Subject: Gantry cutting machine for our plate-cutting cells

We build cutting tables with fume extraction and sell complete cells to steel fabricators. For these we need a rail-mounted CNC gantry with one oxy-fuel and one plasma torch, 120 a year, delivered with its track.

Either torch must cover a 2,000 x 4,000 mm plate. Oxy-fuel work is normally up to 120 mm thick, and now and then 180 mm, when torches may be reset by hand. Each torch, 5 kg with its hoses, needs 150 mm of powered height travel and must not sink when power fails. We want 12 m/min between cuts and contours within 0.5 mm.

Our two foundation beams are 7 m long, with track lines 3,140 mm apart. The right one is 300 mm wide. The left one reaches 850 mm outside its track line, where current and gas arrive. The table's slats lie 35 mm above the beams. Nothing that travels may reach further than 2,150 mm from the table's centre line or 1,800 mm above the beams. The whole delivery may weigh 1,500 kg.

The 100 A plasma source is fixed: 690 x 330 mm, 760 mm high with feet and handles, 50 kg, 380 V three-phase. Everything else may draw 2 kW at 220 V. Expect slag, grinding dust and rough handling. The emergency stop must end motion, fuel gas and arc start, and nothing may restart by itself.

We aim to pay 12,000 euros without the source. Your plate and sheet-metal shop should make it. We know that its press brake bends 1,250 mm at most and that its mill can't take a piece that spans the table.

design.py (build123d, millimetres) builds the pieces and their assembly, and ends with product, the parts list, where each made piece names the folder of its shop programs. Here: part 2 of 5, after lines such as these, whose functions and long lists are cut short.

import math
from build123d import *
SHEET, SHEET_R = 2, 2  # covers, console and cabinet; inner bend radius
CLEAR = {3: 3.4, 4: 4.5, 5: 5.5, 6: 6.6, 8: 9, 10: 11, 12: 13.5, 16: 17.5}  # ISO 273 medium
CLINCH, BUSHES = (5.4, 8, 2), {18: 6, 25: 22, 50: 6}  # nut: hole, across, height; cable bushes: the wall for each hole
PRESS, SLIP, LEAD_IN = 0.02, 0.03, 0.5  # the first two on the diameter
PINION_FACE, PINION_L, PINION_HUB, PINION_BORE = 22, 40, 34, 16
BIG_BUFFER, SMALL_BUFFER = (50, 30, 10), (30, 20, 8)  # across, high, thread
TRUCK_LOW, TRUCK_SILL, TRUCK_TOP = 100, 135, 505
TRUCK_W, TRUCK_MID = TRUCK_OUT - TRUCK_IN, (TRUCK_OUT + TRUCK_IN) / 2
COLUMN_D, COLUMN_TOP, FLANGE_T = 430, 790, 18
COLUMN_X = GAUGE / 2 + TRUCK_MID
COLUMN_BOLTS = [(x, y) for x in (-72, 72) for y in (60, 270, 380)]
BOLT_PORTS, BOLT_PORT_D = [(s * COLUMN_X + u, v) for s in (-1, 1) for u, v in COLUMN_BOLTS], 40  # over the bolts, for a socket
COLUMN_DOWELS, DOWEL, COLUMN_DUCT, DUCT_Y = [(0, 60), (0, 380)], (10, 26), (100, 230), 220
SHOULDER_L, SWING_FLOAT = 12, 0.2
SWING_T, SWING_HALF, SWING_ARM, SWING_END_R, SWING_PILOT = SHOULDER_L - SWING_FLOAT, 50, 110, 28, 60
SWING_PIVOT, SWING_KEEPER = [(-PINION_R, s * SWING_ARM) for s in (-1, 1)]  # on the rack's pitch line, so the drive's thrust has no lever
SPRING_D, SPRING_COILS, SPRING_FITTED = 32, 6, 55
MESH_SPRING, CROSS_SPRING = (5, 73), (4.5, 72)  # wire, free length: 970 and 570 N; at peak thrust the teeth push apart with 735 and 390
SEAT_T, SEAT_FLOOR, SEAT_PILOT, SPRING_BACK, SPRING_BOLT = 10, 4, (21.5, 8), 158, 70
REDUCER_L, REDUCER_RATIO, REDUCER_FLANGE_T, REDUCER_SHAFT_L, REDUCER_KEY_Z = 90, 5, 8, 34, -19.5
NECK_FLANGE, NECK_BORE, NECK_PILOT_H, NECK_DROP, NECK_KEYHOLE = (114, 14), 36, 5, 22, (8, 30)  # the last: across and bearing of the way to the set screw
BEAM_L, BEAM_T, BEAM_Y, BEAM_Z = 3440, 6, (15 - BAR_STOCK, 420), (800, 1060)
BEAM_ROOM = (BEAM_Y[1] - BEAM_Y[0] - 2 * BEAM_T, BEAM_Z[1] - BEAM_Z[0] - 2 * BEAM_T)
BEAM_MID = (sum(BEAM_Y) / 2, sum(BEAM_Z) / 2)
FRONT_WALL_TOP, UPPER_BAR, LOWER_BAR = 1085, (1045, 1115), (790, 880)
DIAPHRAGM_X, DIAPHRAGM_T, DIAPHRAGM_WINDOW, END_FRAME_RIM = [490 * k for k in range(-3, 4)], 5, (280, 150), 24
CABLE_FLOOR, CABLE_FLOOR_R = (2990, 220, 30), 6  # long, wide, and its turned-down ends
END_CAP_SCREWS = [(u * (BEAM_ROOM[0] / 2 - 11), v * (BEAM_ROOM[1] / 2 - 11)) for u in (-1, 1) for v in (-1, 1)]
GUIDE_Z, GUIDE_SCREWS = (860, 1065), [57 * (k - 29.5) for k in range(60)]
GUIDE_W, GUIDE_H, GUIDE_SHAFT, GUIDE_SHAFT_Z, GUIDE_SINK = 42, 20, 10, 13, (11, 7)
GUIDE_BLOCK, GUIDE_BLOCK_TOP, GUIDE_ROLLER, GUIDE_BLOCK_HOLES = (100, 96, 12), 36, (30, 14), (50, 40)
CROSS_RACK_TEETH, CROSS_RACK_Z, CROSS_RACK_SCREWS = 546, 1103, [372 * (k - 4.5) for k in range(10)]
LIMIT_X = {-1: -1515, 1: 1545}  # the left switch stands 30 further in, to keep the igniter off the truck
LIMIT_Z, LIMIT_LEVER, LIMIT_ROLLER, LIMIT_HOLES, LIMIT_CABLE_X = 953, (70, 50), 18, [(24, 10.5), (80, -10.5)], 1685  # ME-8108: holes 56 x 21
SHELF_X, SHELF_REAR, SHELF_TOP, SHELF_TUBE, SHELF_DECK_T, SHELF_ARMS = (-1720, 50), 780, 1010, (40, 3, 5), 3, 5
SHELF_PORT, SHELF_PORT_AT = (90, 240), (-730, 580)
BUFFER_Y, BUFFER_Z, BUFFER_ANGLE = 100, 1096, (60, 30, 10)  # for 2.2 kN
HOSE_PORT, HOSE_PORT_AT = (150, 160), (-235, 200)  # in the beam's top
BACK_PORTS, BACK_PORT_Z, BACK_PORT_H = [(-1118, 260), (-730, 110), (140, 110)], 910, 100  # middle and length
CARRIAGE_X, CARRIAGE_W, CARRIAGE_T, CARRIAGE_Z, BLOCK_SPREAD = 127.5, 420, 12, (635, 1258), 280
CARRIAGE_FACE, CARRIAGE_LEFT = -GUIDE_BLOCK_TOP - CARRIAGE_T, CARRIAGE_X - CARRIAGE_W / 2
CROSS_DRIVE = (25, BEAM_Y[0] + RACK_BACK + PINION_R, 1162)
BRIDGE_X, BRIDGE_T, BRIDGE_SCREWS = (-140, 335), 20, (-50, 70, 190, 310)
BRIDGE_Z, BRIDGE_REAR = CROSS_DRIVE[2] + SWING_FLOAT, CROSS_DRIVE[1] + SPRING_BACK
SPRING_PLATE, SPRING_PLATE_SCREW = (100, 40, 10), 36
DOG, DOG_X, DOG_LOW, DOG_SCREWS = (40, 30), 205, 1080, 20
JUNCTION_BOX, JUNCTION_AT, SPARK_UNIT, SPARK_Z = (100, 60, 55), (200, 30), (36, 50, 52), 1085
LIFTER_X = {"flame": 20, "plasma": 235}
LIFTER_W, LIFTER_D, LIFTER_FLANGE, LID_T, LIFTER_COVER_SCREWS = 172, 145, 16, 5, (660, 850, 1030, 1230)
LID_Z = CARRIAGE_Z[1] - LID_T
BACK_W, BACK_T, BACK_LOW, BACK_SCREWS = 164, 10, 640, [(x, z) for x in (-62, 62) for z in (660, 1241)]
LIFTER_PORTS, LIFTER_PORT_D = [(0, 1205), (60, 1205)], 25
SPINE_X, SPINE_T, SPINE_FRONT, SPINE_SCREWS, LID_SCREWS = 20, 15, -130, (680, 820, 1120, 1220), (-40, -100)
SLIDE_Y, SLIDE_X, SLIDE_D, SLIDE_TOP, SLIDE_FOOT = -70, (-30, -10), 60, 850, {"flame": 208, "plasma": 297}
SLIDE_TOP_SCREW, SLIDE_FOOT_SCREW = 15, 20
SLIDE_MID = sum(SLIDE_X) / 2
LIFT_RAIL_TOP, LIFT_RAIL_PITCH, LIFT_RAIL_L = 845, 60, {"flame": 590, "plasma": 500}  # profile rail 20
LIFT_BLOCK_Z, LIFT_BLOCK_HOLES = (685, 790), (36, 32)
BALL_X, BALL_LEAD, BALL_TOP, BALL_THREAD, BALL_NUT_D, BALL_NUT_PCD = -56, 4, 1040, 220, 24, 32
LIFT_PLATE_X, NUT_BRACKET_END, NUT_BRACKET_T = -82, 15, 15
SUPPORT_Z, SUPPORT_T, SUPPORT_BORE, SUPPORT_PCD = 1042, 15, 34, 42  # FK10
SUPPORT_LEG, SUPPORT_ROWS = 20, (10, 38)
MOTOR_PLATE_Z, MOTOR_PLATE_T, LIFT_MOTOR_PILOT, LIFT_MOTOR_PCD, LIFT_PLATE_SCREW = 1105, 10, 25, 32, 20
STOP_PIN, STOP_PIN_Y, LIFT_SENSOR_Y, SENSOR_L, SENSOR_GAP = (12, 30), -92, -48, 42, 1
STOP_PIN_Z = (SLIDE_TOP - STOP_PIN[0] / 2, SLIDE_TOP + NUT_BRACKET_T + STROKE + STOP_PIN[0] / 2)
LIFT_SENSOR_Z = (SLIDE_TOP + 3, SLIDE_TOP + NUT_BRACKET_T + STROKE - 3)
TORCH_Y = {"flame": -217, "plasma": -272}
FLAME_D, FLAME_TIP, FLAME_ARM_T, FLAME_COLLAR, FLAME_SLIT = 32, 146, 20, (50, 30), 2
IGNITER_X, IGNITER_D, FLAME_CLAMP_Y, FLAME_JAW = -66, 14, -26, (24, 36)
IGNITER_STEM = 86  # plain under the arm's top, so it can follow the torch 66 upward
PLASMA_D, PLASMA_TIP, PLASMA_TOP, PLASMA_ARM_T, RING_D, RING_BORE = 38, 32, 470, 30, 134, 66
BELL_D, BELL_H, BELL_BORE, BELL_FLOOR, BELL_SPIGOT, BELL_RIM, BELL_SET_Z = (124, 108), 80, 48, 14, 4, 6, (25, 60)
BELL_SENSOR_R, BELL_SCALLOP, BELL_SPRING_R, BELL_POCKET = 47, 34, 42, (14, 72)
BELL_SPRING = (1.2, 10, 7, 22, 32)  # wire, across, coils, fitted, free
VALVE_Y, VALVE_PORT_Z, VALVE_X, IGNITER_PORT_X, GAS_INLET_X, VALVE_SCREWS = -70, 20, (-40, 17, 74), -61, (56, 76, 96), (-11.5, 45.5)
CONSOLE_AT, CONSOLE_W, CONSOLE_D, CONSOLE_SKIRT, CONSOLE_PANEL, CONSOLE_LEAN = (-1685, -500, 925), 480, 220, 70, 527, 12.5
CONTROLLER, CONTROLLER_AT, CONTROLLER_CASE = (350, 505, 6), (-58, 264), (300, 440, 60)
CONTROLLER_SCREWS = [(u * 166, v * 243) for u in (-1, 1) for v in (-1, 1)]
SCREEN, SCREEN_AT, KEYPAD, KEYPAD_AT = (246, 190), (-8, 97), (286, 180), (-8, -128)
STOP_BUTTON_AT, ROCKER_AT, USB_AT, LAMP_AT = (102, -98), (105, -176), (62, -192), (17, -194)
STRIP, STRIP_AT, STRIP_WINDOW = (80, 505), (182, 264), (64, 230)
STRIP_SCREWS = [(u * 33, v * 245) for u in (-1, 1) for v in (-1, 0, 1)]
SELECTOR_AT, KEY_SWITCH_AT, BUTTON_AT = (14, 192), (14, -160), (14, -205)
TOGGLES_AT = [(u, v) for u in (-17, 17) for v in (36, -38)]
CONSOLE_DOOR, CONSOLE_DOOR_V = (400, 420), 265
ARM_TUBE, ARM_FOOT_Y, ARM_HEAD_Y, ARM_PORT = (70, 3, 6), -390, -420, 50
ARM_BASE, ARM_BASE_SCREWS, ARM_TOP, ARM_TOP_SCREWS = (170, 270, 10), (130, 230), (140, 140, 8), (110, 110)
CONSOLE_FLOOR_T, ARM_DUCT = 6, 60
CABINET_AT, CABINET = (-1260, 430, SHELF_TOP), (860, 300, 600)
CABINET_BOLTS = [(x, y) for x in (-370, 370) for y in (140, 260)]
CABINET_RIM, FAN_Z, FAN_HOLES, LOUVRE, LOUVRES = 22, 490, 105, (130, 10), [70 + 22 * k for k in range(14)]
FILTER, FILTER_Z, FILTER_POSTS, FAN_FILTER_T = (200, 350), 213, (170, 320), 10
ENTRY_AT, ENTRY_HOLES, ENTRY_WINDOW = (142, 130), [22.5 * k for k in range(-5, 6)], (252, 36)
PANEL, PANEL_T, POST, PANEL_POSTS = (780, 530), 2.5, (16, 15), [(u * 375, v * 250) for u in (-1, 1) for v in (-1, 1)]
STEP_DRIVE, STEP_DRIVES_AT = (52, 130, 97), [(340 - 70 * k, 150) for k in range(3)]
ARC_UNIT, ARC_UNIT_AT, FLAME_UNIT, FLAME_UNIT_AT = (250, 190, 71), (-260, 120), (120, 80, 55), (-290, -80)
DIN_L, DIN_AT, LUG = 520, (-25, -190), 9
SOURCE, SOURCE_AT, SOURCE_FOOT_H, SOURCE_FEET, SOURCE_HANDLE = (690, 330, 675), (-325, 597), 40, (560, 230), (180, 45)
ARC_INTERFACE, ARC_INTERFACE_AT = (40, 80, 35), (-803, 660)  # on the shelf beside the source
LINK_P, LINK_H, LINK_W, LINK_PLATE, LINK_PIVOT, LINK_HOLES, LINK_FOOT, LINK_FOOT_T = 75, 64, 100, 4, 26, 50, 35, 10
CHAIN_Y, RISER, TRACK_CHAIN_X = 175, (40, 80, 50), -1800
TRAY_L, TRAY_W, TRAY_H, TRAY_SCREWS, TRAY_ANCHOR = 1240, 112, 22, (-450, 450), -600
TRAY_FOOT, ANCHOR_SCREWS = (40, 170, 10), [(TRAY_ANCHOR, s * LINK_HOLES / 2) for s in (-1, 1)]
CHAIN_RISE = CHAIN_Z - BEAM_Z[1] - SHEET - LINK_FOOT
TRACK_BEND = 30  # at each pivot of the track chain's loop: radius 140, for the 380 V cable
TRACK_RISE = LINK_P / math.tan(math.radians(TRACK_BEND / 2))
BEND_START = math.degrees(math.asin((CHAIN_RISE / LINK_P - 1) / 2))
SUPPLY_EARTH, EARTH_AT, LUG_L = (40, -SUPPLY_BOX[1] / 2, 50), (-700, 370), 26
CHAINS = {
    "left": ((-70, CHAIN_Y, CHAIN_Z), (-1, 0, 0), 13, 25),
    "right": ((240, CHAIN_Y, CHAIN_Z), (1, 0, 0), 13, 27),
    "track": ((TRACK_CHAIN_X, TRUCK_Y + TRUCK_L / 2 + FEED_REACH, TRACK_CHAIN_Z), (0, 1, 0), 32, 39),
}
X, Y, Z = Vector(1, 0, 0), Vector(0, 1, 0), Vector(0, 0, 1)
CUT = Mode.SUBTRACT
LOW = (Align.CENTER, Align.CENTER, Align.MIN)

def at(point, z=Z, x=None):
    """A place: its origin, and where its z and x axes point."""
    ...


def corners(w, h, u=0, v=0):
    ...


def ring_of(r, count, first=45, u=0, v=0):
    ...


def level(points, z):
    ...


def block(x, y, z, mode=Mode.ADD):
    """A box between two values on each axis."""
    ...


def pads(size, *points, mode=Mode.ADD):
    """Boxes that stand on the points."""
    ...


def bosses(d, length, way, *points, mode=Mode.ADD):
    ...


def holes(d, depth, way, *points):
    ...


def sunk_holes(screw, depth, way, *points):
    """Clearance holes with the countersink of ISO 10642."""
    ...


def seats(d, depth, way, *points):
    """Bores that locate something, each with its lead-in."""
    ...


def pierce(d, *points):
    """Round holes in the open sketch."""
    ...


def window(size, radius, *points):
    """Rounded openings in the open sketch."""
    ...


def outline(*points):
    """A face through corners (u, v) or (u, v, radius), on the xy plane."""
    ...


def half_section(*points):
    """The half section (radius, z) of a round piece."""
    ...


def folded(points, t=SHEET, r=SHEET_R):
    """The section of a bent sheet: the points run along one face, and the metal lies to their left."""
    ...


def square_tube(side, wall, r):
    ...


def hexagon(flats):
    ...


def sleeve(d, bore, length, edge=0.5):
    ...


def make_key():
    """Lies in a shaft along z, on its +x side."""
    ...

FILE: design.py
def make_cross_spring():
    return sleeve(SPRING_D, SPRING_D - 2 * CROSS_SPRING[0], SPRING_FITTED, 0)


def make_spring_seat():
    d, length = SEAT_PILOT
    with BuildPart() as seat:
        revolve(half_section((0, -length), (d / 2 - 1, -length), (d / 2, 1 - length), (d / 2, 0), (SPRING_D / 2, 0), (SPRING_D / 2, SEAT_T), (0, SEAT_T)), Axis.Z)
        holes(12.5, SEAT_T, Z, (0, 0, SEAT_FLOOR))
    return seat.part


def stepper_flange(size):
    with BuildSketch() as section:
        RectangleRounded(size["side"], size["side"], size["corner"])
    return section.sketch


def stepper_section(size):
    """A stepper's square, with room at the corners for the screw heads."""
    with BuildSketch() as section:
        Rectangle(size["side"], size["side"])
        chamfer(section.vertices(), size["corner"])
        for u, v in corners(size["holes"], size["holes"]):
            with Locations((1.25 * u, 1.25 * v)):
                RectangleRounded(*[size["holes"] / 4 + 2 * size["screw"]] * 2, size["screw"], mode=CUT)
    return section.sketch


def make_stepper(size):
    """Front cap and stator: the flange lies on z = 0, and the shaft points down."""
    with BuildPart() as motor:
        extrude(stepper_flange(size), size["front"])
        holes(CLEAR[size["screw"]], size["front"], Z, *level(corners(size["holes"], size["holes"]), 0))
        extrude(stepper_section(size), size["length"] - size["rear"])
        bosses(size["pilot"] - SLIP, 2, -Z, (0, 0, 0))
        holes(size["shaft"] + 0.2, 32, Z, (0, 0, -2))
    return motor.part


def make_stepper_cap(size):
    """The rear cap, with the socket for the motor's plug at +x."""
    with BuildPart() as cap:
        extrude(Pos(0, 0, size["length"]) * stepper_section(size), -size["rear"])
        pads((12, 18, 14), (size["side"] / 2 + 4, 0, size["length"] - 18))
    return cap.part


def make_stepper_shaft(size):
    with BuildPart() as shaft:
        bosses(size["shaft"], size["reach"] + 29.9, Z, (0, 0, -size["reach"]))
    return shaft.part


def reducer_screws(drive):
    """They stand beside the flats of the motor's flange, where a straight driver passes."""
    return ring_of(drive["bolts"] / 2, 4, 0)


def reducer_key(drive):
    return Pos((drive["shaft"] - PINION_BORE) / 2, 0, REDUCER_KEY_Z)


def make_reducer(drive):
    size = drive["motor"]
    with BuildPart() as case:
        Cylinder(drive["across"] / 2, REDUCER_FLANGE_T, align=LOW)
        Cylinder(size["side"] / 2 - 1, REDUCER_L, align=LOW)
        bosses(drive["pilot"] - SLIP, NECK_PILOT_H - 1, -Z, (0, 0, 0))
        extrude(Pos(0, 0, REDUCER_L) * stepper_flange(size), -28)
        holes(size["pilot"], 3, -Z, (0, 0, REDUCER_L))
        holes(30.2, REDUCER_L - 10, -Z, (0, 0, REDUCER_L))
        holes(size["screw"], 16, -Z, *level(corners(size["holes"], size["holes"]), REDUCER_L))
        Hole(drive["shaft"] / 2 + 0.1)
        holes(CLEAR[drive["screw"]], REDUCER_FLANGE_T, Z, *level(reducer_screws(drive), 0))
    return case.part


def make_reducer_output(drive):
    """The planet carrier, which lies round the sun, and its keyed shaft."""
    with BuildPart() as shaft:
        bosses(30, 45, Z, (0, 0, 10.1))
        holes(13, 20, -Z, (0, 0, 55.1))
        bosses(drive["shaft"], REDUCER_SHAFT_L + 11, Z, (0, 0, -REDUCER_SHAFT_L))
        with Locations(reducer_key(drive)):
            add(make_key(), mode=CUT)
    return shaft.part


def make_reducer_input(size):
    """Sun shaft with its clamping hub for the motor."""
    with BuildPart() as hub:
        bosses(12, 30, Z, (0, 0, 36))
        bosses(30, REDUCER_L - 60, Z, (0, 0, 56))
        holes(size["shaft"], size["reach"], -Z, (0, 0, REDUCER_L))
    return hub.part


# ---------------------------------------------------------------- Beam
def beam_deck():
    """Top or bottom of the box, behind its front wall."""
    with BuildSketch() as plate:
        with Locations((0, BEAM_Y[1])):
            Rectangle(BEAM_L, BEAM_Y[1] - BEAM_Y[0] - BEAM_T, align=(Align.CENTER, Align.MAX))
    return plate.sketch


def make_beam_bottom():
    with BuildPart() as plate:
        with BuildSketch():
            add(beam_deck())
            for x in (-COLUMN_X, COLUMN_X):
                window(COLUMN_DUCT, 20, (x, DUCT_Y))
                pierce(CLEAR[16], *[(x + u, v) for u, v in COLUMN_BOLTS])
        extrude(amount=BEAM_T)
    return plate.part


def link_places(chain):
    start, heading, _, count = CHAINS[chain]
    places = [at(start, Z, heading)]
    for k in range(1, count + 1):
        places.append(places[-1] * Pos(LINK_P, 0, 0) * Rot(0, chain_turn(chain, k), 0))
    return places


def chain_turn(chain, k, rolled=0):
    """The bend at a chain's k-th pivot, once its loop has rolled on by so many links. The loop's two middle links close it."""
    rise, bend, links, ease = (TRACK_RISE, TRACK_BEND, 2, 1.22) if chain == "track" else (CHAIN_RISE, BEND_START, 1, 1.5)
    whole, part = divmod(rolled, 1)
    first, last = [[math.radians(bend) * (n + share**ease) for n in range(links)] for share in (1 - part, part)]
    u = 2 * part - 1 - sum(map(math.cos, first)) + sum(map(math.cos, last))
    v = rise / LINK_P - sum(map(math.sin, first + last))
    middle, spread = math.atan2(v, u), math.acos(math.hypot(u, v) / 2)
    headings = [0, *first, middle - spread, middle + spread, *[math.pi - a for a in last[::-1]], math.pi]
    k -= CHAINS[chain][2] + int(whole)
    return math.degrees(headings[k + 1] - headings[k]) if 0 <= k < len(headings) - 1 else 0


def link_foot(chain, k):
    """The middle of a link, in plan."""
    middle = (link_places(chain)[k] * Pos(LINK_P / 2, 0, 0)).position
    return round(middle.X, 6), round(middle.Y, 6)


def tray_place(chain, z):
    return at((*link_foot(chain, -2), z), Z, CHAINS[chain][1]) * Pos(-TRAY_ANCHOR, 0, 0)


def tray_screws(spots=tuple((x, 0) for x in TRAY_SCREWS)):
    return [tuple((tray_place(chain, 0) * Pos(*spot)).position)[:2] for chain in ("left", "right") for spot in spots]


def make_beam_top():
    with BuildPart() as plate:
        with BuildSketch():
            add(beam_deck())
            window(HOSE_PORT, 20, HOSE_PORT_AT)
            pierce(5, *tray_screws(), *tray_screws(ANCHOR_SCREWS))
            pierce(6, EARTH_AT)
            pierce(BOLT_PORT_D, *BOLT_PORTS)
        extrude(amount=BEAM_T)
    return plate.part


LIMIT_SCREWS = [(x + s * u, LIMIT_Z + s * v) for s, x in LIMIT_X.items() for u, v in LIMIT_HOLES]


def make_beam_front():
    with BuildPart() as wall:
        with BuildSketch():
            with Locations((0, BEAM_Z[0])):
                Rectangle(BEAM_L, FRONT_WALL_TOP - BEAM_Z[0], align=(Align.CENTER, Align.MIN))
            pierce(4, *LIMIT_SCREWS)
            pierce(18, *[(s * LIMIT_CABLE_X, LIMIT_Z) for s in (-1, 1)])
        extrude(amount=BEAM_T)
    return wall.part


def make_beam_back():
    with BuildPart() as wall:
        with BuildSketch():
            Rectangle(BEAM_L, BEAM_ROOM[1])
            for x, length in BACK_PORTS:
                window((length, BACK_PORT_H), 20, (x, BACK_PORT_Z - BEAM_MID[1]))
        extrude(amount=BEAM_T)
    return wall.part


def make_diaphragm():
    with BuildPart() as plate:
        with BuildSketch() as face:
            Rectangle(*BEAM_ROOM)
            chamfer(face.vertices(), 12)  # clears the corner welds
            window(DIAPHRAGM_WINDOW, 30, (0, 0))
        extrude(amount=DIAPHRAGM_T / 2, both=True)
    return plate.part


def make_cable_floor():
    """Lies on the sills of the diaphragms, so that no cable or hose hangs on an edge; its underside is z = 0."""
    length, width, end = CABLE_FLOOR
    with BuildPart() as floor:
        extrude(Plane.XZ * folded([(-length / 2, -end), (-length / 2, 0), (length / 2, 0), (length / 2, -end)], SHEET, CABLE_FLOOR_R), width / 2, both=True)
    return floor.part


def make_end_frame():
    with BuildPart() as frame:
        with BuildSketch():
            Rectangle(*BEAM_ROOM)
            window([side - 2 * END_FRAME_RIM for side in BEAM_ROOM], 20, (0, 0))
            pierce(5, *END_CAP_SCREWS)
        extrude(amount=-BEAM_T)
    return frame.part


def make_end_cap():
    with BuildPart() as cap:
        with BuildSketch():
            RectangleRounded(*[side + 2 * BEAM_T for side in BEAM_ROOM], 6)
            pierce(CLEAR[5], *END_CAP_SCREWS)
        extrude(amount=SHEET)
    return cap.part


def make_beam_foot():
    with BuildPart() as foot:
        with BuildSketch():
            with Locations((0, COLUMN_D)):
                Rectangle(TRUCK_W, COLUMN_D - BEAM_Y[0], align=(Align.CENTER, Align.MAX))
            window(COLUMN_DUCT, 20, (0, DUCT_Y))
            pierce(CLEAR[16], *COLUMN_BOLTS)
            with Locations(COLUMN_DOWELS[1]):  # a slot, since the dowels' spacing scatters
                SlotCenterToCenter(4, DOWEL[0] + SLIP, rotation=90, mode=CUT)
        extrude(amount=BEAM_Z[0] - COLUMN_TOP)
        seats(DOWEL[0] + SLIP, BEAM_Z[0] - COLUMN_TOP, Z, (*COLUMN_DOWELS[0], 0))
    return foot.part


def guide_bar(span, guide_z):
    """Flat bar, its guide seat on z = 0 and the guide's line on y = 0. The beam is too long for the mill, so the bar is packed straight on the relieved box, stitch welded and ground there"""
    with BuildPart() as bar:
        block((-BEAM_L / 2, BEAM_L / 2), (span[0] - guide_z, span[1] - guide_z), (-BEAM_Y[0], 0))
        holes(6, BEAM_Y[0], -Z, *[(x, 0, 0) for x in GUIDE_SCREWS])
    return bar.part


def make_lower_guide_bar():
    return guide_bar(LOWER_BAR, GUIDE_Z[0])


def make_upper_guide_bar():
    with BuildPart() as bar:
        add(guide_bar(UPPER_BAR, GUIDE_Z[1]))
        sunk_holes(6, BEAM_Y[0], -Z, *[(x, CROSS_RACK_Z - GUIDE_Z[1], 0) for x in CROSS_RACK_SCREWS])
    return bar.part


def make_guide():
    """Double-shaft guide: an aluminium carrier with a hardened shaft rolled into each edge."""
    edge = (GUIDE_W - GUIDE_SHAFT) / 2
    with BuildPart() as guide:
        with BuildSketch(Plane.YZ):
            Rectangle(2 * edge, GUIDE_H, align=(Align.CENTER, Align.MIN))
            with Locations((-edge, GUIDE_SHAFT_Z), (edge, GUIDE_SHAFT_Z)):
                Circle(GUIDE_SHAFT / 2)
        extrude(amount=BEAM_L / 2, both=True)
        with Locations(*[(x, 0, GUIDE_H) for x in GUIDE_SCREWS]):
            CounterBoreHole(CLEAR[6] / 2, GUIDE_SINK[0] / 2, GUIDE_SINK[1], GUIDE_H + 1)
    return guide.part


def make_guide_block():
    """A plate with four sealed, grooved rollers; origin on the guide's seat."""
    length, width, t = GUIDE_BLOCK
    d, face = GUIDE_ROLLER
    edge = (GUIDE_W - GUIDE_SHAFT) / 2
    with BuildPart() as slider:
        pads((length, width, t), (0, 0, GUIDE_BLOCK_TOP - t))
        spots = corners(length - d - 4, GUIDE_W + d - 6)
        bosses(d, face, Z, *level(spots, GUIDE_SHAFT_Z - face / 2))
        bosses(12, GUIDE_BLOCK_TOP - GUIDE_SHAFT_Z - 1, Z, *level(spots, GUIDE_SHAFT_Z))
        holes(GUIDE_SHAFT + 0.1, length, X, *[(-length / 2, s * edge, GUIDE_SHAFT_Z) for s in (-1, 1)])
        holes(6, t, -Z, *level(corners(*GUIDE_BLOCK_HOLES), GUIDE_BLOCK_TOP))
    return slider.part


def make_limit_switch():
    """Origin under the lever's shaft; the cable leaves at +x."""
    with BuildPart() as switch:
        block((14, 90), (-14, 14), (0, 24))
        fillet(switch.edges().filter_by(Axis.Z), 3)
        block((38, 66), (-11, 11), (24, 27))
        block((-14, 14), (-13, 13), (0, 30))
        bosses(16, 18, X, (90, 0, 13))
        holes(CLEAR[4], 24, Z, *level(LIMIT_HOLES, 0))
        holes(8.1, 15, -Z, (0, 0, 30))
    return switch.part


def make_limit_lever():
    reach = math.hypot(*LIMIT_LEVER)
    with BuildPart() as lever:
        with BuildSketch(Plane.XY.offset(46)):
            with Locations((reach / 2, 0)):
                SlotCenterToCenter(reach, 13)
                SlotCenterToCenter(reach - 34, 5, mode=CUT)
        extrude(amount=4)
        bosses(8, 31, Z, (0, 0, 15.1))
        bosses(18, 15, Z, (0, 0, 31))
        bosses(LIMIT_ROLLER, 10, Z, (reach, 0, 51.5))
        bosses(6, 3, Z, (reach, 0, 49))
    return lever.part


def make_buffer_angle():
    """Its face lies on x = 0, and its foot points to +x."""
    leg, width, t = BUFFER_ANGLE
    with BuildPart() as angle:
        extrude(Plane.XZ * outline((0, 0), (leg, 0), (leg, t), (t, t), (t, leg), (0, leg)), width / 2, both=True)
        holes(CLEAR[SMALL_BUFFER[2]], t, X, (0, 0, BUFFER_Z - BEAM_Z[1]))
    return angle.part


SHELF_ARM_L = SHELF_REAR - SHELF_TUBE[0] - BEAM_Y[1]
CABINET_SCREWS = [(CABINET_AT[0] + x, CABINET_AT[1] + y) for x, y in CABINET_BOLTS]


def make_shelf_arm():
    with BuildPart() as arm:
        extrude(square_tube(*SHELF_TUBE), SHELF_ARM_L)
    return arm.part


def make_shelf_rail():
    with BuildPart() as rail:
        extrude(square_tube(*SHELF_TUBE), SHELF_X[1] - SHELF_X[0])
    return rail.part


def make_shelf_deck():
    with BuildPart() as plate:
        with BuildSketch():
            add(outline((SHELF_X[0], BEAM_Y[1]), (SHELF_X[1], BEAM_Y[1]), (SHELF_X[1], SHELF_REAR), (SHELF_X[0], SHELF_REAR)))
            pierce(CLEAR[6], *CABINET_SCREWS)
            pierce(CLEAR[8], *corners(*SOURCE_FEET, *SOURCE_AT))
            pierce(4, *lugs(ARC_INTERFACE, *ARC_INTERFACE_AT))
            window(SHELF_PORT, 20, SHELF_PORT_AT)
            window((ENTRY_WINDOW[0] + 50, 120), 10, (CABINET_AT[0] + ENTRY_AT[0] + 25, CABINET_AT[1] + ENTRY_AT[1] - 20))
        extrude(amount=-SHELF_DECK_T)
    return plate.part


# ---------------------------------------------------------------- Carriage
BLOCKS_AT = [(CARRIAGE_X + s * BLOCK_SPREAD / 2, z) for s in (-1, 1) for z in GUIDE_Z]
BLOCK_SCREWS = [p for x, z in BLOCKS_AT for p in corners(*GUIDE_BLOCK_HOLES, x, z)]
COVER_SCREWS = [(s * (LIFTER_W + LIFTER_FLANGE) / 2, z) for s in (-1, 1) for z in LIFTER_COVER_SCREWS]


def make_carriage_plate():
    """Its front lies on z = 0."""
    with BuildPart() as plate:
        with BuildSketch():
            with Locations((CARRIAGE_X, sum(CARRIAGE_Z) / 2)):
                RectangleRounded(CARRIAGE_W, CARRIAGE_Z[1] - CARRIAGE_Z[0], 3)
            for x in LIFTER_X.values():
                pierce(6, *[(x + u, v) for u, v in BACK_SCREWS])
                pierce(4, *[(x + u, v) for u, v in COVER_SCREWS])
                pierce(LIFTER_PORT_D, *[(x + u, v) for u, v in LIFTER_PORTS])
        extrude(amount=-CARRIAGE_T)
        sunk_holes(6, CARRIAGE_T, -Z, *level(BLOCK_SCREWS, 0))
        sunk_holes(8, CARRIAGE_T, -Z, *[(x, BRIDGE_Z + BRIDGE_T / 2, 0) for x in BRIDGE_SCREWS])
        holes(4, 12, X, *level(lugs(SPARK_UNIT, CARRIAGE_LEFT, SPARK_Z), -CARRIAGE_T / 2))
    return plate.part


def lugs(size, u=0, v=0):
    """The two fixing screws of a boxed unit."""
    return [(u, v + s * (size[1] / 2 + LUG)) for s in (-1, 1)]


def riser_screws():
    return [(link_foot(chain, 0)[0], CHAIN_Y + s * LINK_HOLES / 2) for chain in ("left", "right") for s in (-1, 1)]


def make_bridge():
    """Reaches back over the beam, and carries the cross drive and the chains' moving ends."""
    x, y, _ = CROSS_DRIVE
    front, gap = -GUIDE_BLOCK_TOP, SPRING_D / 2 + 4
    with BuildPart() as bridge:
        with BuildSketch():
            add(outline((BRIDGE_X[0], front), (BRIDGE_X[1], front), (BRIDGE_X[1], BRIDGE_REAR, 10), (BRIDGE_X[0], BRIDGE_REAR, 10)))
            with Locations((x, y + 3)):
                SlotCenterToCenter(6, NECK_FLANGE[0] + 6, rotation=90, mode=CUT)
                Rectangle(2 * gap, BRIDGE_REAR, align=(Align.CENTER, Align.MIN), mode=CUT)
            pierce(12, *[(x - v, y + u) for u, v in (SWING_PIVOT, SWING_KEEPER)])
            pierce(CLEAR[6], *[(DOG_X + s * DOG_SCREWS / 2, BUFFER_Y) for s in (-1, 1)])
            pierce(5, *riser_screws())
        extrude(amount=BRIDGE_T)
        holes(4, 12, -Z, *level(lugs(JUNCTION_BOX, *JUNCTION_AT), BRIDGE_T))
        holes(8, 26, Y, *[(u, front, BRIDGE_T / 2) for u in BRIDGE_SCREWS])
        holes(6, 20, -Y, *[(x + s * SPRING_PLATE_SCREW, BRIDGE_REAR, BRIDGE_T / 2) for s in (-1, 1)])
    return bridge.part


SPRING_PLATE_RISE = SWING_T / 2 + SWING_FLOAT + BRIDGE_T / 2


def make_spring_plate():
    """Closes the bridge behind the mesh spring; origin on the spring's axis."""
    w, h, t = SPRING_PLATE
    with BuildPart() as plate:
        with BuildSketch():
            with Locations((0, SPRING_PLATE_RISE + BRIDGE_T / 2 - h / 2)):
                RectangleRounded(w, h, 4)
            pierce(CLEAR[12], (0, 0))
            pierce(CLEAR[6], *[(s * SPRING_PLATE_SCREW, SPRING_PLATE_RISE) for s in (-1, 1)])
        extrude(amount=t)
    return plate.part


def make_stop_dog():
    with BuildPart() as dog:
        pads((*DOG, BRIDGE_Z - DOG_LOW), (0, 0, DOG_LOW - BRIDGE_Z))
        holes(6, 18, -Z, *[(s * DOG_SCREWS / 2, 0, 0) for s in (-1, 1)])
    return dog.part


def make_chain_riser():
    with BuildPart() as riser:
        pads(RISER, (0, 0, 0))
        holes(CLEAR[6], RISER[2], Z, *[(0, s * LINK_HOLES / 2, 0) for s in (-1, 1)])
    return riser.part


def make_boxed_unit(size, fins=0):
    """A bought unit in a case with a fixing lug at each end."""
    w, length, h = size
    with BuildPart() as unit:
        pads(size, (0, 0, 0))
        fillet(unit.edges().filter_by(Axis.Z), 3)
        pads((min(w - 6, 40), length + 2 * LUG + 10, 2), (0, 0, 0))
        holes(CLEAR[4], 2, Z, *level(lugs(size), 0))
        for k in range(fins):
            block((w / 2 - 14, w / 2), (-length, length), (10 + 9 * k, 15 + 9 * k), CUT)
    return unit.part


# ---------------------------------------------------------------- Lifters
SPINE_MID = SPINE_X + SPINE_T / 2
LIFT_BLOCK_SCREWS = [p for z in LIFT_BLOCK_Z for p in corners(*LIFT_BLOCK_HOLES[::-1], SLIDE_Y, z)]
SUPPORT_SCREWS = [(s * LIFT_PLATE_SCREW, z) for s in (-1, 1) for z in SUPPORT_ROWS]
SPINE_SUPPORT_SCREWS = [(SLIDE_Y + y, SUPPORT_Z + z) for y, z in SUPPORT_SCREWS]
MOTOR_PLATE_SCREWS = [(SPINE_X - BALL_X - SUPPORT_LEG / 2, s * LIFT_PLATE_SCREW) for s in (-1, 1)]
SLIDE_SCREWS, ARM_SCREWS = [[(SLIDE_MID, SLIDE_Y + s * y) for s in (-1, 1)] for y in (SLIDE_TOP_SCREW, SLIDE_FOOT_SCREW)]


def make_lifter_back():
    with BuildPart() as plate:
        with BuildSketch():
            with Locations((0, BACK_LOW)):
                RectangleRounded(BACK_W, LID_Z - BACK_LOW, 3, align=(Align.CENTER, Align.MIN))
            pierce(CLEAR[6], *BACK_SCREWS)
            pierce(LIFTER_PORT_D, *LIFTER_PORTS)
        extrude(amount=BACK_T)
        sunk_holes(6, BACK_T, Z, *[(SPINE_MID, z, 0) for z in SPINE_SCREWS])
    return plate.part


def make_lifter_spine():
    with BuildPart() as spine:
        with BuildSketch():
            add(outline((SPINE_FRONT, BACK_LOW, 5), (-BACK_T, BACK_LOW), (-BACK_T, LID_Z), (SPINE_FRONT, LID_Z)))
            pierce(CLEAR[5], *LIFT_BLOCK_SCREWS)
            pierce(CLEAR[6], *SPINE_SUPPORT_SCREWS)
            pierce(12, *[(LIFT_SENSOR_Y, z) for z in LIFT_SENSOR_Z])
        extrude(amount=SPINE_T)
        seats(STOP_PIN[0] - PRESS, SPINE_T, -Z, *[(STOP_PIN_Y, z, SPINE_T) for z in STOP_PIN_Z])
        holes(6, 22, -X, *[(-BACK_T, z, SPINE_T / 2) for z in SPINE_SCREWS])
        holes(5, 18, -Y, *[(y, LID_Z, SPINE_T / 2) for y in LID_SCREWS])
    return spine.part


def lift_rail_screws(torch):
    """Along the rail from its middle."""
    count = LIFT_RAIL_L[torch] // LIFT_RAIL_PITCH + 1
    return [LIFT_RAIL_PITCH * (k - (count - 1) / 2) for k in range(count)]


def make_slide(torch="plasma"):
    """Origin at the middle of its foot."""
    t, foot, rail = SLIDE_X[1] - SLIDE_X[0], SLIDE_FOOT[torch], LIFT_RAIL_TOP - LIFT_RAIL_L[torch] / 2
    with BuildPart() as slide:
        pads((t, SLIDE_D, SLIDE_TOP - foot), (0, 0, 0))
        holes(5, t, X, *[(-t / 2, 0, rail - foot + z) for z in lift_rail_screws(torch)])
        holes(8, 28, Z, *[(0, s * SLIDE_FOOT_SCREW, 0) for s in (-1, 1)])
        holes(6, 22, -Z, *[(0, s * SLIDE_TOP_SCREW, SLIDE_TOP - foot) for s in (-1, 1)])
    return slide.part


def make_flame_slide():
    """Longer than the plasma torch's, since its torch reaches less far below the arm."""
    return make_slide("flame")


def lift_rail_section(play=0):
    w, waist, h = 10 + play, 7.3 + play, 17.5 + play
    half = [(w, 0), (w, 5 + play), (waist, 7.5 + play), (waist, 10.5 - play), (w, 13 - play), (w, h)]
    return Plane.YZ * outline(*half, *[(-u, v) for u, v in half[::-1]])


def make_lift_rail(torch):
    with BuildPart() as rail:
        extrude(lift_rail_section(), LIFT_RAIL_L[torch] / 2, both=True)
        with Locations(*[(x, 0, 17.5) for x in lift_rail_screws(torch)]):
            CounterBoreHole(3, 4.75, 8.5)
    return rail.part


def make_lift_block():
    with BuildPart() as carriage:
        block((-25.25, 25.25), (-22, 22), (4.6, 30))
        block((-38.75, 38.75), (-21, 21), (4.6, 29))  # end caps and wipers
        extrude(lift_rail_section(0.05), 40, both=True, mode=CUT)
        holes(5, 6, -Z, *level(corners(*LIFT_BLOCK_HOLES), 30))
    return carriage.part


def lift_plate(end):
    """The plan of the plates round the ball screw, which stands on the origin."""
    return outline((LIFT_PLATE_X - BALL_X, -SLIDE_D / 2, 6), (end - BALL_X, -SLIDE_D / 2), (end - BALL_X, SLIDE_D / 2), (LIFT_PLATE_X - BALL_X, SLIDE_D / 2, 6))


def make_nut_bracket():
    with BuildPart() as bracket:
        with BuildSketch():
            add(lift_plate(NUT_BRACKET_END))
            pierce(4, *ring_of(BALL_NUT_PCD / 2, 4))
            pierce(CLEAR[6], *[(x - BALL_X, y - SLIDE_Y) for x, y in SLIDE_SCREWS])
        extrude(amount=NUT_BRACKET_T)
        seats(BALL_NUT_D + 0.1, NUT_BRACKET_T, -Z, (0, 0, NUT_BRACKET_T))
    return bracket.part


def make_support_plate():
    """An angle milled from the solid: four M6 hold its leg to the spine, with 2.2 kN each at peak thrust, and the motor plate lies on the leg."""
    back, top, sides = SPINE_X - BALL_X, MOTOR_PLATE_Z - SUPPORT_Z, (-SLIDE_D / 2, SLIDE_D / 2)
    with BuildPart() as plate:
        block((LIFT_PLATE_X - BALL_X, back), sides, (0, SUPPORT_T))
        block((back - SUPPORT_LEG, back), sides, (0, top))
        seats(SUPPORT_BORE + SLIP, SUPPORT_T, -Z, (0, 0, SUPPORT_T))
        holes(4, SUPPORT_T, Z, *level(ring_of(SUPPORT_PCD / 2, 4), 0))
        holes(5, 16, -Z, *level(MOTOR_PLATE_SCREWS, top))
        holes(6, SUPPORT_LEG, -X, *[(back, y, z) for y, z in SUPPORT_SCREWS])
    return plate.part


def make_motor_plate():
    with BuildPart() as plate:
        with BuildSketch():
            add(lift_plate(SPINE_X - 1))
            pierce(CLEAR[4], *ring_of(LIFT_MOTOR_PCD / 2, 4))
            pierce(CLEAR[5], *MOTOR_PLATE_SCREWS)
        extrude(amount=MOTOR_PLATE_T)
        seats(LIFT_MOTOR_PILOT + SLIP, MOTOR_PLATE_T, -Z, (0, 0, MOTOR_PLATE_T))
    return plate.part


def make_ball_screw():
    """Its shoulder lies on z = 0 and its thread hangs down; ends for an FK10 support."""
    with BuildPart() as screw:
        revolve(half_section((0, -BALL_THREAD), (5.4, -BALL_THREAD), (6, 0.6 - BALL_THREAD), (6, 0), (5, 0), (5, 36), (4, 36), (4, 50.5), (3.5, 51), (0, 51)), Axis.Z)
    return screw.part


def make_ball_nut():
    with BuildPart() as nut:
        Cylinder(20, 10, align=LOW)
        Box(30, 40, 40, mode=Mode.INTERSECT)
        bosses(BALL_NUT_D, 30, -Z, (0, 0, 0))
        Hole(6)
        holes(CLEAR[4], 10, Z, *level(ring_of(BALL_NUT_PCD / 2, 4), 0))
    return nut.part


def make_screw_support():
    """Origin under its flange."""
    with BuildPart() as housing:
        Cylinder(26, 10, align=LOW)
        Box(42, 42, 40, mode=Mode.INTERSECT)
        bosses(SUPPORT_BORE, 16, -Z, (0, 0, 0))
        Hole(9.1)
        holes(CLEAR[4], 10, Z, *level(ring_of(SUPPORT_PCD / 2, 4), 0))
    return housing.part

def make_support_core():
    """Inner rings, spacers and lock nut; origin on the screw's shoulder."""
    with BuildPart() as core:
        Cylinder(9, 28, align=LOW)
        extrude(Pos(0, 0, 27.2) * hexagon(19), 8.8)
        Hole(5)
    return core.part


def make_coupling():
    with BuildPart() as coupling:
        add(sleeve(20, 8, 25))
        for z in (8, 16):  # gaps between the hubs and their jaws
            revolve(half_section((9, z), (10, z), (10, z + 1), (9, z + 1)), Axis.Z, mode=CUT)
    return coupling.part


def make_lift_motor():
    """Its flange lies on z = 0, and its shaft points down; the plug is at +x."""
    with BuildPart() as motor:
        revolve(half_section((4.1, -2.5), (LIFT_MOTOR_PILOT / 2, -2.5), (LIFT_MOTOR_PILOT / 2, 0), (21, 0), (21, 41.5), (20.5, 41.5), (20.5, 108.5, 1.5), (7, 108.5), (7, 110.5), (0, 110.5), (0, 8), (4.1, 8)), Axis.Z)
        pads((10, 14, 12), (22, 0, 84))
        holes(4, 8, Z, *level(ring_of(LIFT_MOTOR_PCD / 2, 4), 0))
    return motor.part


def make_lift_motor_shaft():
    with BuildPart() as shaft:
        bosses(8, 29.9, Z, (0, 0, -22))
    return shaft.part


def make_lifter_lid():
    w, r = LIFTER_W / 2, SHEET + SHEET_R
    with BuildPart() as lid:
        extrude(outline((-w, 0), (-w, -LIFTER_D, r), (w, -LIFTER_D, r), (w, 0)), -LID_T)
        sunk_holes(5, LID_T, -Z, *[(SPINE_MID, y, 0) for y in LID_SCREWS])
    return lid.part


def make_valve_lid():
    with BuildPart() as lid:
        add(make_lifter_lid())
        holes(5, LID_T, -Z, *[(x, VALVE_Y, 0) for x in VALVE_SCREWS])
    return lid.part


def make_lifter_cover():
    w, edge = LIFTER_W / 2 - SHEET, LIFTER_W / 2 + LIFTER_FLANGE
    with BuildPart() as cover:
        extrude(folded([(edge, 0), (w, 0), (w, SHEET - LIFTER_D), (-w, SHEET - LIFTER_D), (-w, 0), (-edge, 0)]), LID_Z - CARRIAGE_Z[0])
        holes(CLEAR[4], SHEET, -Y, *[(x, 0, z - CARRIAGE_Z[0]) for x, z in COVER_SCREWS])
    return cover.part


# ---------------------------------------------------------------- Torches
def make_flame_arm(slit=True):
    """Its top lies on z = 0. A slit eye clamps the torch, and a fork takes the igniter."""
    y, (jaw, nose), root = TORCH_Y["flame"], FLAME_JAW, SLIDE_Y + SLIDE_D / 2
    left, right, tip = SLIDE_X[0] - 5, SLIDE_X[1] + 5, IGNITER_X - 14
    with BuildPart() as arm:
        with BuildSketch():
            add(outline((left, root, 4), (left, y + 50, 20), (IGNITER_X + 10, y + 17, 10), (tip, y + 17, 3), (tip, y - 17, 3), (-jaw, y - 17, 3), (-jaw, y - nose, 3), (jaw, y - nose, 3), (jaw, y + 20, 15), (right, y + 55, 20), (right, root, 4)))
            pierce(CLEAR[8], *ARM_SCREWS)
            with Locations((IGNITER_X - 10, y)):
                SlotCenterToCenter(20, IGNITER_D + 0.2, mode=CUT)
        extrude(amount=-FLAME_ARM_T)
        seats(FLAME_D, FLAME_ARM_T, -Z, (0, y, 0))
        if slit:
            block((-FLAME_SLIT / 2, FLAME_SLIT / 2), (y - nose, y), (-FLAME_ARM_T, 0), CUT)
        holes(CLEAR[6], jaw, -X, (jaw, y + FLAME_CLAMP_Y, -FLAME_ARM_T / 2))
        holes(6, jaw, X, (-jaw, y + FLAME_CLAMP_Y, -FLAME_ARM_T / 2))
        holes(6, 17, Y, (IGNITER_X, y - 17, -FLAME_ARM_T / 2))
    return arm.part


def make_torch_collar():
    """Sets the flame torch's height in its eye. The stroke covers plate to 135; for 200, both torches and the igniter are set 66 higher."""
    d, h = FLAME_COLLAR
    with BuildPart() as collar:
        add(sleeve(d, FLAME_D + 0.2, h))
        holes(6, d / 2, Y, (0, -d / 2, h / 2))
    return collar.part


FLAME_INLETS, FLAME_TOP = [(-22, 0), (0, -14), (22, 0)], 515


def make_flame_torch():
    """Origin at the nozzle's tip."""
    r = FLAME_D / 2
    with BuildPart() as torch:
        revolve(half_section((0, 45), (11, 45), (11, 68), (r, 90), (r, 390), (30, 412), (30, 428), (0, 428)), Axis.Z)
        bosses(14, 40, Z, *level(FLAME_INLETS, 428))
        bosses(20, 46, Z, *level(FLAME_INLETS, 446))  # valves and flashback arresters
        bosses(12, FLAME_TOP - 492, Z, *level(FLAME_INLETS, 492))
        for start, way in (((22, 0, 460), X), ((-22, 0, 460), -X), ((0, -14, 482), -Y)):
            bosses(9, 18, way, start)
        pads((2, 9, 3), *[(r, 0, z) for z in range(215, 380, 8)], mode=CUT)  # rack teeth along the barrel
    return torch.part


def make_flame_nozzle():
    with BuildPart() as nozzle:
        revolve(half_section((0.8, 0), (4, 0), (7.5, 30), (7.5, 45), (0.8, 45)), Axis.Z)
    return nozzle.part


def make_valve_knob():
    with BuildPart() as knob:
        Cylinder(14, 10, align=LOW)
        fillet(knob.edges().sort_by(Axis.Z)[-1], 3)
        holes(6, 10, Z, *level(ring_of(15, 8), 0))
    return knob.part


IGNITER_TOP, IGNITER_COIL_Z, IGNITER_KNOBS = 305, 195, (95, 272)


def make_igniter():
    """Pilot burner with two needle valves and a gas solenoid; origin on its stem at the arm's top."""
    with BuildPart() as igniter:
        with BuildLine(Plane.XZ) as pipe:
            FilletPolyline((0, -IGNITER_STEM), (0, -IGNITER_STEM - 10), (12, -IGNITER_STEM - 26), radius=20)
        with BuildSketch(Plane.XY.offset(-IGNITER_STEM)):
            Circle(5.5)
        sweep(path=pipe.line)
        with Locations(at(pipe.line @ 1, pipe.line % 1)):
            Cone(5.5, 10, 14, align=LOW)  # flared mouth
        bosses(IGNITER_D, IGNITER_TOP + IGNITER_STEM, Z, (0, 0, -IGNITER_STEM))
        for z in (20, 130, 232):
            extrude(Pos(0, 0, z) * hexagon(19), 16)
        for z in IGNITER_KNOBS:
            bosses(21, 34, Z, (0, 0, z - 17))
            bosses(9, 16, -Y, (0, 0, z))
        pads((26, 26, 44), (0, 0, IGNITER_COIL_Z - 22))
    return igniter.part


def make_igniter_coil():
    """Stands on its valve along z, with its plug at +y."""
    with BuildPart() as coil:
        pads((60, 38, 32), (0, 0, 0))
        fillet(coil.edges().filter_by(Axis.Z), 5)
        extrude(hexagon(14), 38)
        pads((26, 20, 26), (0, 28, 3))
    return coil.part


def make_valve_coils():
    with BuildPart() as coils:
        pads((36, 38, 56), *[(x, 0, 6) for x in VALVE_X])
        fillet(coils.edges().filter_by(Axis.Z), 5)
        pads((26, 24, 44), *[(x, 30, 16) for x in VALVE_X])
        holes(12, 62, Z, *[(x, 0, 0) for x in VALVE_X])
    return coils.part


VALVE_BLOCK, BARB_L = (32, 34), 24


def make_valve_block():
    """Three solenoid valves in one block, and a branch of the fuel line for the igniter."""
    depth, height = VALVE_BLOCK
    with BuildPart() as valves:
        block((IGNITER_PORT_X - 11, GAS_INLET_X[-1] + 10), (-depth / 2, depth / 2), (0, height))
        chamfer(valves.edges().filter_by(Axis.Z), 3)
        for x, way in [*[(x, -Y) for x in (*VALVE_X, IGNITER_PORT_X)], *[(x, Y) for x in GAS_INLET_X]]:
            port = Plane(Vector(x, 0, VALVE_PORT_Z) + way * depth / 2, x_dir=Z, z_dir=way)
            extrude(port * hexagon(17), 10)
            bosses(10, BARB_L, way, port.origin)
        for x in VALVE_X:  # armature tubes, with the nuts that keep the coils
            extrude(Pos(x, 0, height) * hexagon(16), 6)
            bosses(12, 62, Z, (x, 0, height))
            extrude(Pos(x, 0, height + 62) * hexagon(16), 10)
        holes(CLEAR[5], height, Z, *[(x, 0, 0) for x in VALVE_SCREWS])
    return valves.part


def make_plasma_arm():
    """Its top lies on z = 0; the ring is the bell's seat."""
    y = TORCH_Y["plasma"]
    with BuildPart() as arm:
        with BuildSketch() as plan:
            with Locations((SLIDE_MID, SLIDE_Y + SLIDE_D / 2)):
                RectangleRounded(40, SLIDE_Y + SLIDE_D / 2 - y, 6, align=(Align.CENTER, Align.MAX))
            with Locations((0, y)):
                Circle(RING_D / 2)
            fillet(plan.vertices().filter_by_position(Axis.Y, y + 10, y + RING_D / 2 + 1), 15)
            pierce(5, *ring_of(BELL_SPRING_R, 3, 30, 0, y))
            pierce(CLEAR[8], *ARM_SCREWS)
        extrude(amount=-PLASMA_ARM_T)
        seats(RING_BORE, PLASMA_ARM_T, -Z, (0, y, 0))
    return arm.part


def make_torch_bell():
    """Tips up to 3 degrees against three springs when the torch meets 38 N."""
    spigot = RING_BORE / 2 - 0.1
    with BuildPart() as bell:
        revolve(half_section((BELL_BORE / 2, -BELL_SPIGOT), (spigot - 2, -BELL_SPIGOT), (spigot, -1), (spigot, 0), (BELL_D[0] / 2, 0), (BELL_D[0] / 2, BELL_RIM), (BELL_D[1] / 2, BELL_H - 4), (BELL_D[1] / 2 - 4, BELL_H), (BELL_BORE / 2 + 1, BELL_H), (BELL_BORE / 2, BELL_H - 1)), Axis.Z)
        holes(BELL_SCALLOP, BELL_H, Z, *level(ring_of(BELL_SENSOR_R, 3, 90), BELL_FLOOR))
        holes(12, BELL_FLOOR, Z, *level(ring_of(BELL_SENSOR_R, 3, 90), 0))
        with Locations(*level(ring_of(BELL_SPRING_R, 3, 30), BELL_H)):
            CounterBoreHole(3.5, BELL_POCKET[0] / 2, BELL_POCKET[1], BELL_H)
        holes(6, BELL_D[0] / 2, X, *[(0, 0, z) for z in BELL_SET_Z])
    return bell.part


BUSH_RIM = (56, 4)


def make_torch_bush():
    """Fits the bell to the torch's barrel; the set screws pass through it. Origin under its rim."""
    r, bore, length = (BELL_BORE - 0.1) / 2, (PLASMA_D + 0.1) / 2, BELL_H + BELL_SPIGOT
    with BuildPart() as bush:
        revolve(half_section((bore, -length), (r - 1, -length), (r, 1 - length), (r, 0), (BUSH_RIM[0] / 2, 0), (BUSH_RIM[0] / 2, BUSH_RIM[1]), (bore + 1, BUSH_RIM[1]), (bore, BUSH_RIM[1] - 1)), Axis.Z)
        holes(CLEAR[6], BELL_BORE, X, *[(0, 0, z - BELL_H) for z in BELL_SET_Z])
    return bush.part


def make_bell_spring():
    wire, d, _, fitted, _ = BELL_SPRING
    return sleeve(d, d - 2 * wire, fitted, 0)


def make_plasma_torch():
    """Origin at the nozzle's tip."""
    with BuildPart() as torch:
        bosses(PLASMA_D, PLASMA_TOP - PLASMA_TIP - 66, Z, (0, 0, 66))
        chamfer(torch.edges().sort_by(Axis.Z)[-1], 4)
    return torch.part


def make_plasma_ring():
    with BuildPart() as ring:
        bosses(PLASMA_D, 16, Z, (0, 0, 50))
    return ring.part


def make_plasma_cup():
    with BuildPart() as cup:
        revolve(half_section((0, 12), (8, 12), (17, 34), (17, 50), (0, 50)), Axis.Z)
    return cup.part


def make_plasma_nozzle():
    with BuildPart() as nozzle:
        revolve(half_section((0.7, 0), (3, 0), (7, 12), (0.7, 12)), Axis.Z)
    return nozzle.part


# ---------------------------------------------------------------- Console
LEAN = Vector(0, math.sin(math.radians(CONSOLE_LEAN)), math.cos(math.radians(CONSOLE_LEAN)))
CONSOLE_FRONT = Plane((0, 0, CONSOLE_SKIRT), x_dir=X, z_dir=X.cross(LEAN))
CONSOLE_BACK = Plane(Vector(0, CONSOLE_D, CONSOLE_SKIRT) + LEAN * CONSOLE_DOOR_V, x_dir=-X, z_dir=LEAN.cross(X))
CONSOLE_BROW = (CONSOLE_PANEL * LEAN.Y, CONSOLE_SKIRT + CONSOLE_PANEL * LEAN.Z)
CONSOLE_DOOR_SCREWS = [(u * (CONSOLE_DOOR[0] / 2 - 10), v * (CONSOLE_DOOR[1] / 2 - 10)) for u in (-1, 1) for v in (-1, 0, 1)]
ARM_FOOT = Vector(-COLUMN_X, ARM_FOOT_Y, TRUCK_TOP + ARM_BASE[2])
ARM_HEAD = Vector(CONSOLE_AT[0], ARM_HEAD_Y, CONSOLE_AT[2] - ARM_TOP[2])
ARM_PLANE = Plane(ARM_FOOT, x_dir=Y.cross(ARM_HEAD - ARM_FOOT), z_dir=ARM_HEAD - ARM_FOOT)
ARM_UP = Vector(ARM_PLANE.x_dir.Z, ARM_PLANE.y_dir.Z, ARM_PLANE.z_dir.Z)


def shifted(points, by):
    return [(u + by[0], v + by[1]) for u, v in points]


CONSOLE_NUTS = shifted(CONTROLLER_SCREWS, CONTROLLER_AT) + shifted(STRIP_SCREWS, STRIP_AT)


def make_console_front():
    brow, top = CONSOLE_BROW
    with BuildPart() as skin:
        extrude(Plane.YZ * folded([(brow + CONSOLE_D, top), (brow, top), (0, CONSOLE_SKIRT), (0, 0)]), CONSOLE_W / 2 - SHEET, both=True)
        with BuildSketch(CONSOLE_FRONT):
            with Locations(CONTROLLER_AT):
                RectangleRounded(CONTROLLER_CASE[0] + 4, CONTROLLER_CASE[1] + 4, 2)
            with Locations(*shifted([(0, s * (STRIP_WINDOW[1] / 2 + 9)) for s in (-1, 1)], STRIP_AT)):
                RectangleRounded(STRIP_WINDOW[0], STRIP_WINDOW[1] - 10, 5)
            with Locations(*CONSOLE_NUTS):
                Circle(CLINCH[0] / 2)
        extrude(amount=-SHEET, mode=CUT)
    return skin.part


def make_console_back():
    end, y = Vector(0, CONSOLE_D, CONSOLE_SKIRT) + LEAN * (CONSOLE_PANEL - 2.5), ARM_HEAD_Y - CONSOLE_AT[1]
    with BuildPart() as skin:
        extrude(Plane.YZ * folded([(SHEET, 0), (CONSOLE_D, 0), (CONSOLE_D, CONSOLE_SKIRT), (end.Y, end.Z)]), CONSOLE_W / 2 - SHEET, both=True)
        with BuildSketch(CONSOLE_BACK):
            RectangleRounded(CONSOLE_DOOR[0] - 40, CONSOLE_DOOR[1] - 40, 10)
            with Locations(*CONSOLE_DOOR_SCREWS):
                Circle(CLINCH[0] / 2)
        extrude(amount=-SHEET, mode=CUT)
        holes(ARM_DUCT, SHEET, Z, (0, y, 0))
        holes(CLEAR[6], SHEET, Z, *level(corners(*ARM_TOP_SCREWS, 0, y), 0))
    return skin.part


def make_console_floor():
    """Takes the arm's moment into the walls; origin over the arm"""
    y = ARM_HEAD_Y - CONSOLE_AT[1]
    with BuildPart() as floor:
        with BuildSketch():
            with Locations((0, SHEET - y)):
                Rectangle(CONSOLE_W - 2 * SHEET, CONSOLE_D - 2 * SHEET - SHEET_R, align=(Align.CENTER, Align.MIN))
            pierce(ARM_PORT, (0, 0))
            pierce(CLEAR[6], *corners(*ARM_TOP_SCREWS))
        extrude(amount=CONSOLE_FLOOR_T)
    return floor.part


def make_console_side():
    (brow, top), r = CONSOLE_BROW, SHEET + SHEET_R
    with BuildPart() as side:
        extrude(outline((0, 0), (CONSOLE_D, 0, r), (CONSOLE_D, CONSOLE_SKIRT, SHEET_R), (brow + CONSOLE_D, top), (brow, top, r), (0, CONSOLE_SKIRT, r)), SHEET / 2, both=True)
    return side.part


def make_console_door():
    with BuildPart() as door:
        with BuildSketch():
            RectangleRounded(*CONSOLE_DOOR, 6)
            pierce(CLEAR[4], *CONSOLE_DOOR_SCREWS)
        extrude(amount=SHEET)
    return door.part


def make_switch_strip():
    with BuildPart() as strip:
        with BuildSketch():
            RectangleRounded(*STRIP, 4)
            pierce(CLEAR[4], *STRIP_SCREWS)
            pierce(22.3, SELECTOR_AT, KEY_SWITCH_AT, BUTTON_AT)
            pierce(12.2, *TOGGLES_AT)
        extrude(amount=SHEET)
    return strip.part


def make_console_arm():
    """Along z; both ends are sawn so that they lie level."""
    length = (ARM_HEAD - ARM_FOOT).length
    with BuildPart() as arm:
        extrude(Pos(0, 0, -ARM_TUBE[0]) * square_tube(*ARM_TUBE), length + 2 * ARM_TUBE[0])
        split(bisect_by=Plane((0, 0, 0), z_dir=ARM_UP))
        split(bisect_by=Plane((0, 0, length), z_dir=-ARM_UP))
    return arm.part


def arm_plate(size, screws, hole):
    with BuildPart() as plate:
        with BuildSketch():
            RectangleRounded(*size[:2], 8)
            pierce(ARM_DUCT, (0, 0))
            pierce(hole, *corners(*screws))
        extrude(amount=size[2])
    return plate.part


def make_arm_base():
    return arm_plate(ARM_BASE, ARM_BASE_SCREWS, CLEAR[6])


def make_arm_top():
    return arm_plate(ARM_TOP, ARM_TOP_SCREWS, 6)


def make_controller():
    """Origin behind the middle of its face plate."""
    with BuildPart() as unit:
        pads(CONTROLLER, (0, 0, 0))
        fillet(unit.edges().filter_by(Axis.Z), 6)
        pads(CONTROLLER_CASE, (0, 0, -CONTROLLER_CASE[2]))
        pads((SCREEN[0] + 3, SCREEN[1] + 3, 3), (*SCREEN_AT, CONTROLLER[2] - 3), mode=CUT)
        holes(CLEAR[4], CONTROLLER[2], Z, *level(CONTROLLER_SCREWS, 0))
        with BuildSketch(Plane.XY.offset(CONTROLLER[2])):
            with Locations(KEYPAD_AT):
                RectangleRounded(*KEYPAD, 8)
                RectangleRounded(KEYPAD[0] - 5, KEYPAD[1] - 5, 6, mode=CUT)
        extrude(amount=1)
        pads((14, 7, 5), (*USB_AT, CONTROLLER[2] - 5), mode=CUT)
        bosses(11, 2, Z, (*LAMP_AT, CONTROLLER[2]))
    return unit.part


def make_screen():
    with BuildPart() as glass:
        pads((*SCREEN, 1.5), (0, 0, 0))
    return glass.part


def make_keypad():
    """The keys that stand out of the foil: soft keys, letters, figures and jog keys."""
    with BuildPart() as keys:
        with BuildSketch():
            for (u, v), pitch, count, size in (((0, 74), (27, 1), (9, 1), (20, 9)), ((-102, -12), (19, 21), (4, 7), (13, 14)), ((-30, -12), (19, 21), (3, 7), (14, 15)), ((38, 30), (19, 21), (4, 3), (13, 14))):
                with Locations((u, v)), GridLocations(*pitch, *count):
                    Rectangle(*size)
        extrude(amount=1.2)
    return keys.part


def make_run_key():
    with BuildPart() as key:
        extrude(outline(*[(u, v, 6) for u, v in ((-12, -9), (12, -9), (12, 9), (-12, 9))]), 1.5)
    return key.part


def make_stop_guard():
    with BuildPart() as plate:
        pads((52, 56, 2), (0, 0, 0))
        bosses(30, 14, Z, (0, 0, 0))
    return plate.part


def make_stop_button():
    with BuildPart() as head:
        revolve(half_section((0, 14), (11, 14), (11, 22), (22, 24), (22, 36, 6), (0, 39)), Axis.Z)
    return head.part


def make_rocker():
    with BuildPart() as rocker:
        extrude(Plane.YZ * outline((-15, 0), (15, 0), (15, 8), (0, 4), (-15, 3)), 11, both=True)
    return rocker.part


def panel_body(d, bezel):
    """Adds a panel switch's threaded barrel, contacts and bezel to the open part."""
    bosses(d, 14, -Z, (0, 0, 0))
    bosses(d - 2, 38, -Z, (0, 0, 0))
    bosses(*bezel, Z, (0, 0, 0))


def make_selector():
    with BuildPart() as switch:
        panel_body(22, (30, 9))
        with Locations(Rot(0, 0, -40)):
            pads((9, 30, 16), (0, 0, 9))
    return switch.part


def make_key_switch():
    with BuildPart() as switch:
        panel_body(22, (30, 12))
        extrude(Plane.YZ * outline((-4, 12), (4, 12), (4, 18), (11, 22), (11, 40, 6), (-11, 40, 6), (-11, 22), (-4, 18)), 1.5, both=True)
    return switch.part


def make_push_button():
    with BuildPart() as switch:
        panel_body(22, (30, 8))
        bosses(22, 14, Z, (0, 0, 0))
    return switch.part


def make_toggle():
    with BuildPart() as switch:
        panel_body(12, (17, 3))
        revolve(half_section((0, 3), (6, 3), (6, 9), (2, 9), (3, 26, 2), (0, 26)), Axis.Z)
    return switch.part


# ---------------------------------------------------------------- Cabinet
ENTRY_SCREWS = [(s * (ENTRY_WINDOW[0] / 2 - 30), -s * (ENTRY_WINDOW[1] / 2 + 8)) for s in (-1, 1)]
DIN_SCREWS = [(s * (DIN_L / 2 - 12), 0) for s in (-1, 1)]
BOXED = [*[("Stepper drive", STEP_DRIVE, p) for p in STEP_DRIVES_AT], ("Arc height unit", ARC_UNIT, ARC_UNIT_AT), ("Flame height unit", FLAME_UNIT, FLAME_UNIT_AT)]
PANEL_NUTS = [p for _, size, spot in BOXED for p in lugs(size, *spot)] + shifted(DIN_SCREWS, DIN_AT)


def make_cabinet_shell():
    """Front and both sides, each side with louvre slots; the left one has the fan's grille over them."""
    w, d, h = CABINET
    with BuildPart() as shell:
        extrude(Pos(0, 0, SHEET) * folded([(-w / 2, d), (-w / 2, 0), (w / 2, 0), (w / 2, d)]), h - 2 * SHEET)
        with BuildSketch(Plane.YZ):
            with Locations(*[(d / 2, z) for z in LOUVRES]):
                SlotOverall(*LOUVRE)
        extrude(amount=w / 2, both=True, mode=CUT)
        with BuildSketch(Plane.YZ.offset(-w / 2)):
            for dz in range(-48, 49, 12):
                with Locations((d / 2, FAN_Z + dz)):
                    SlotOverall(round(2 * math.sqrt(56**2 - dz**2)), 7)
            with Locations(*corners(FAN_HOLES, FAN_HOLES, d / 2, FAN_Z)):
                Circle(CLEAR[4] / 2)
        extrude(amount=SHEET, mode=CUT)
    return shell.part


def make_filter_mat():
    """Hangs on four posts behind a side's louvres."""
    with BuildPart() as mat:
        with BuildSketch():
            Rectangle(*FILTER)
            pierce(POST[0], *corners(*FILTER_POSTS))
        extrude(amount=POST[1])
    return mat.part


def make_filter_grid():
    with BuildPart() as grid:
        with BuildSketch():
            RectangleRounded(*FILTER, 6)
            window((LOUVRE[0], 66), 6, *[(0, 76 * (k - 1.5)) for k in range(4)])
            pierce(CLEAR[6], *corners(*FILTER_POSTS))
        extrude(amount=SHEET)
    return grid.part


def make_fan_filter():
    """A frame with its mat, between the grille and the fan."""
    with BuildPart() as cassette:
        with BuildSketch():
            RectangleRounded(120, 120, 6)
            pierce(CLEAR[4], *corners(FAN_HOLES, FAN_HOLES))
        extrude(amount=FAN_FILTER_T)
        holes(114, 2, Z, (0, 0, 0), (0, 0, FAN_FILTER_T - 2))
    return cassette.part
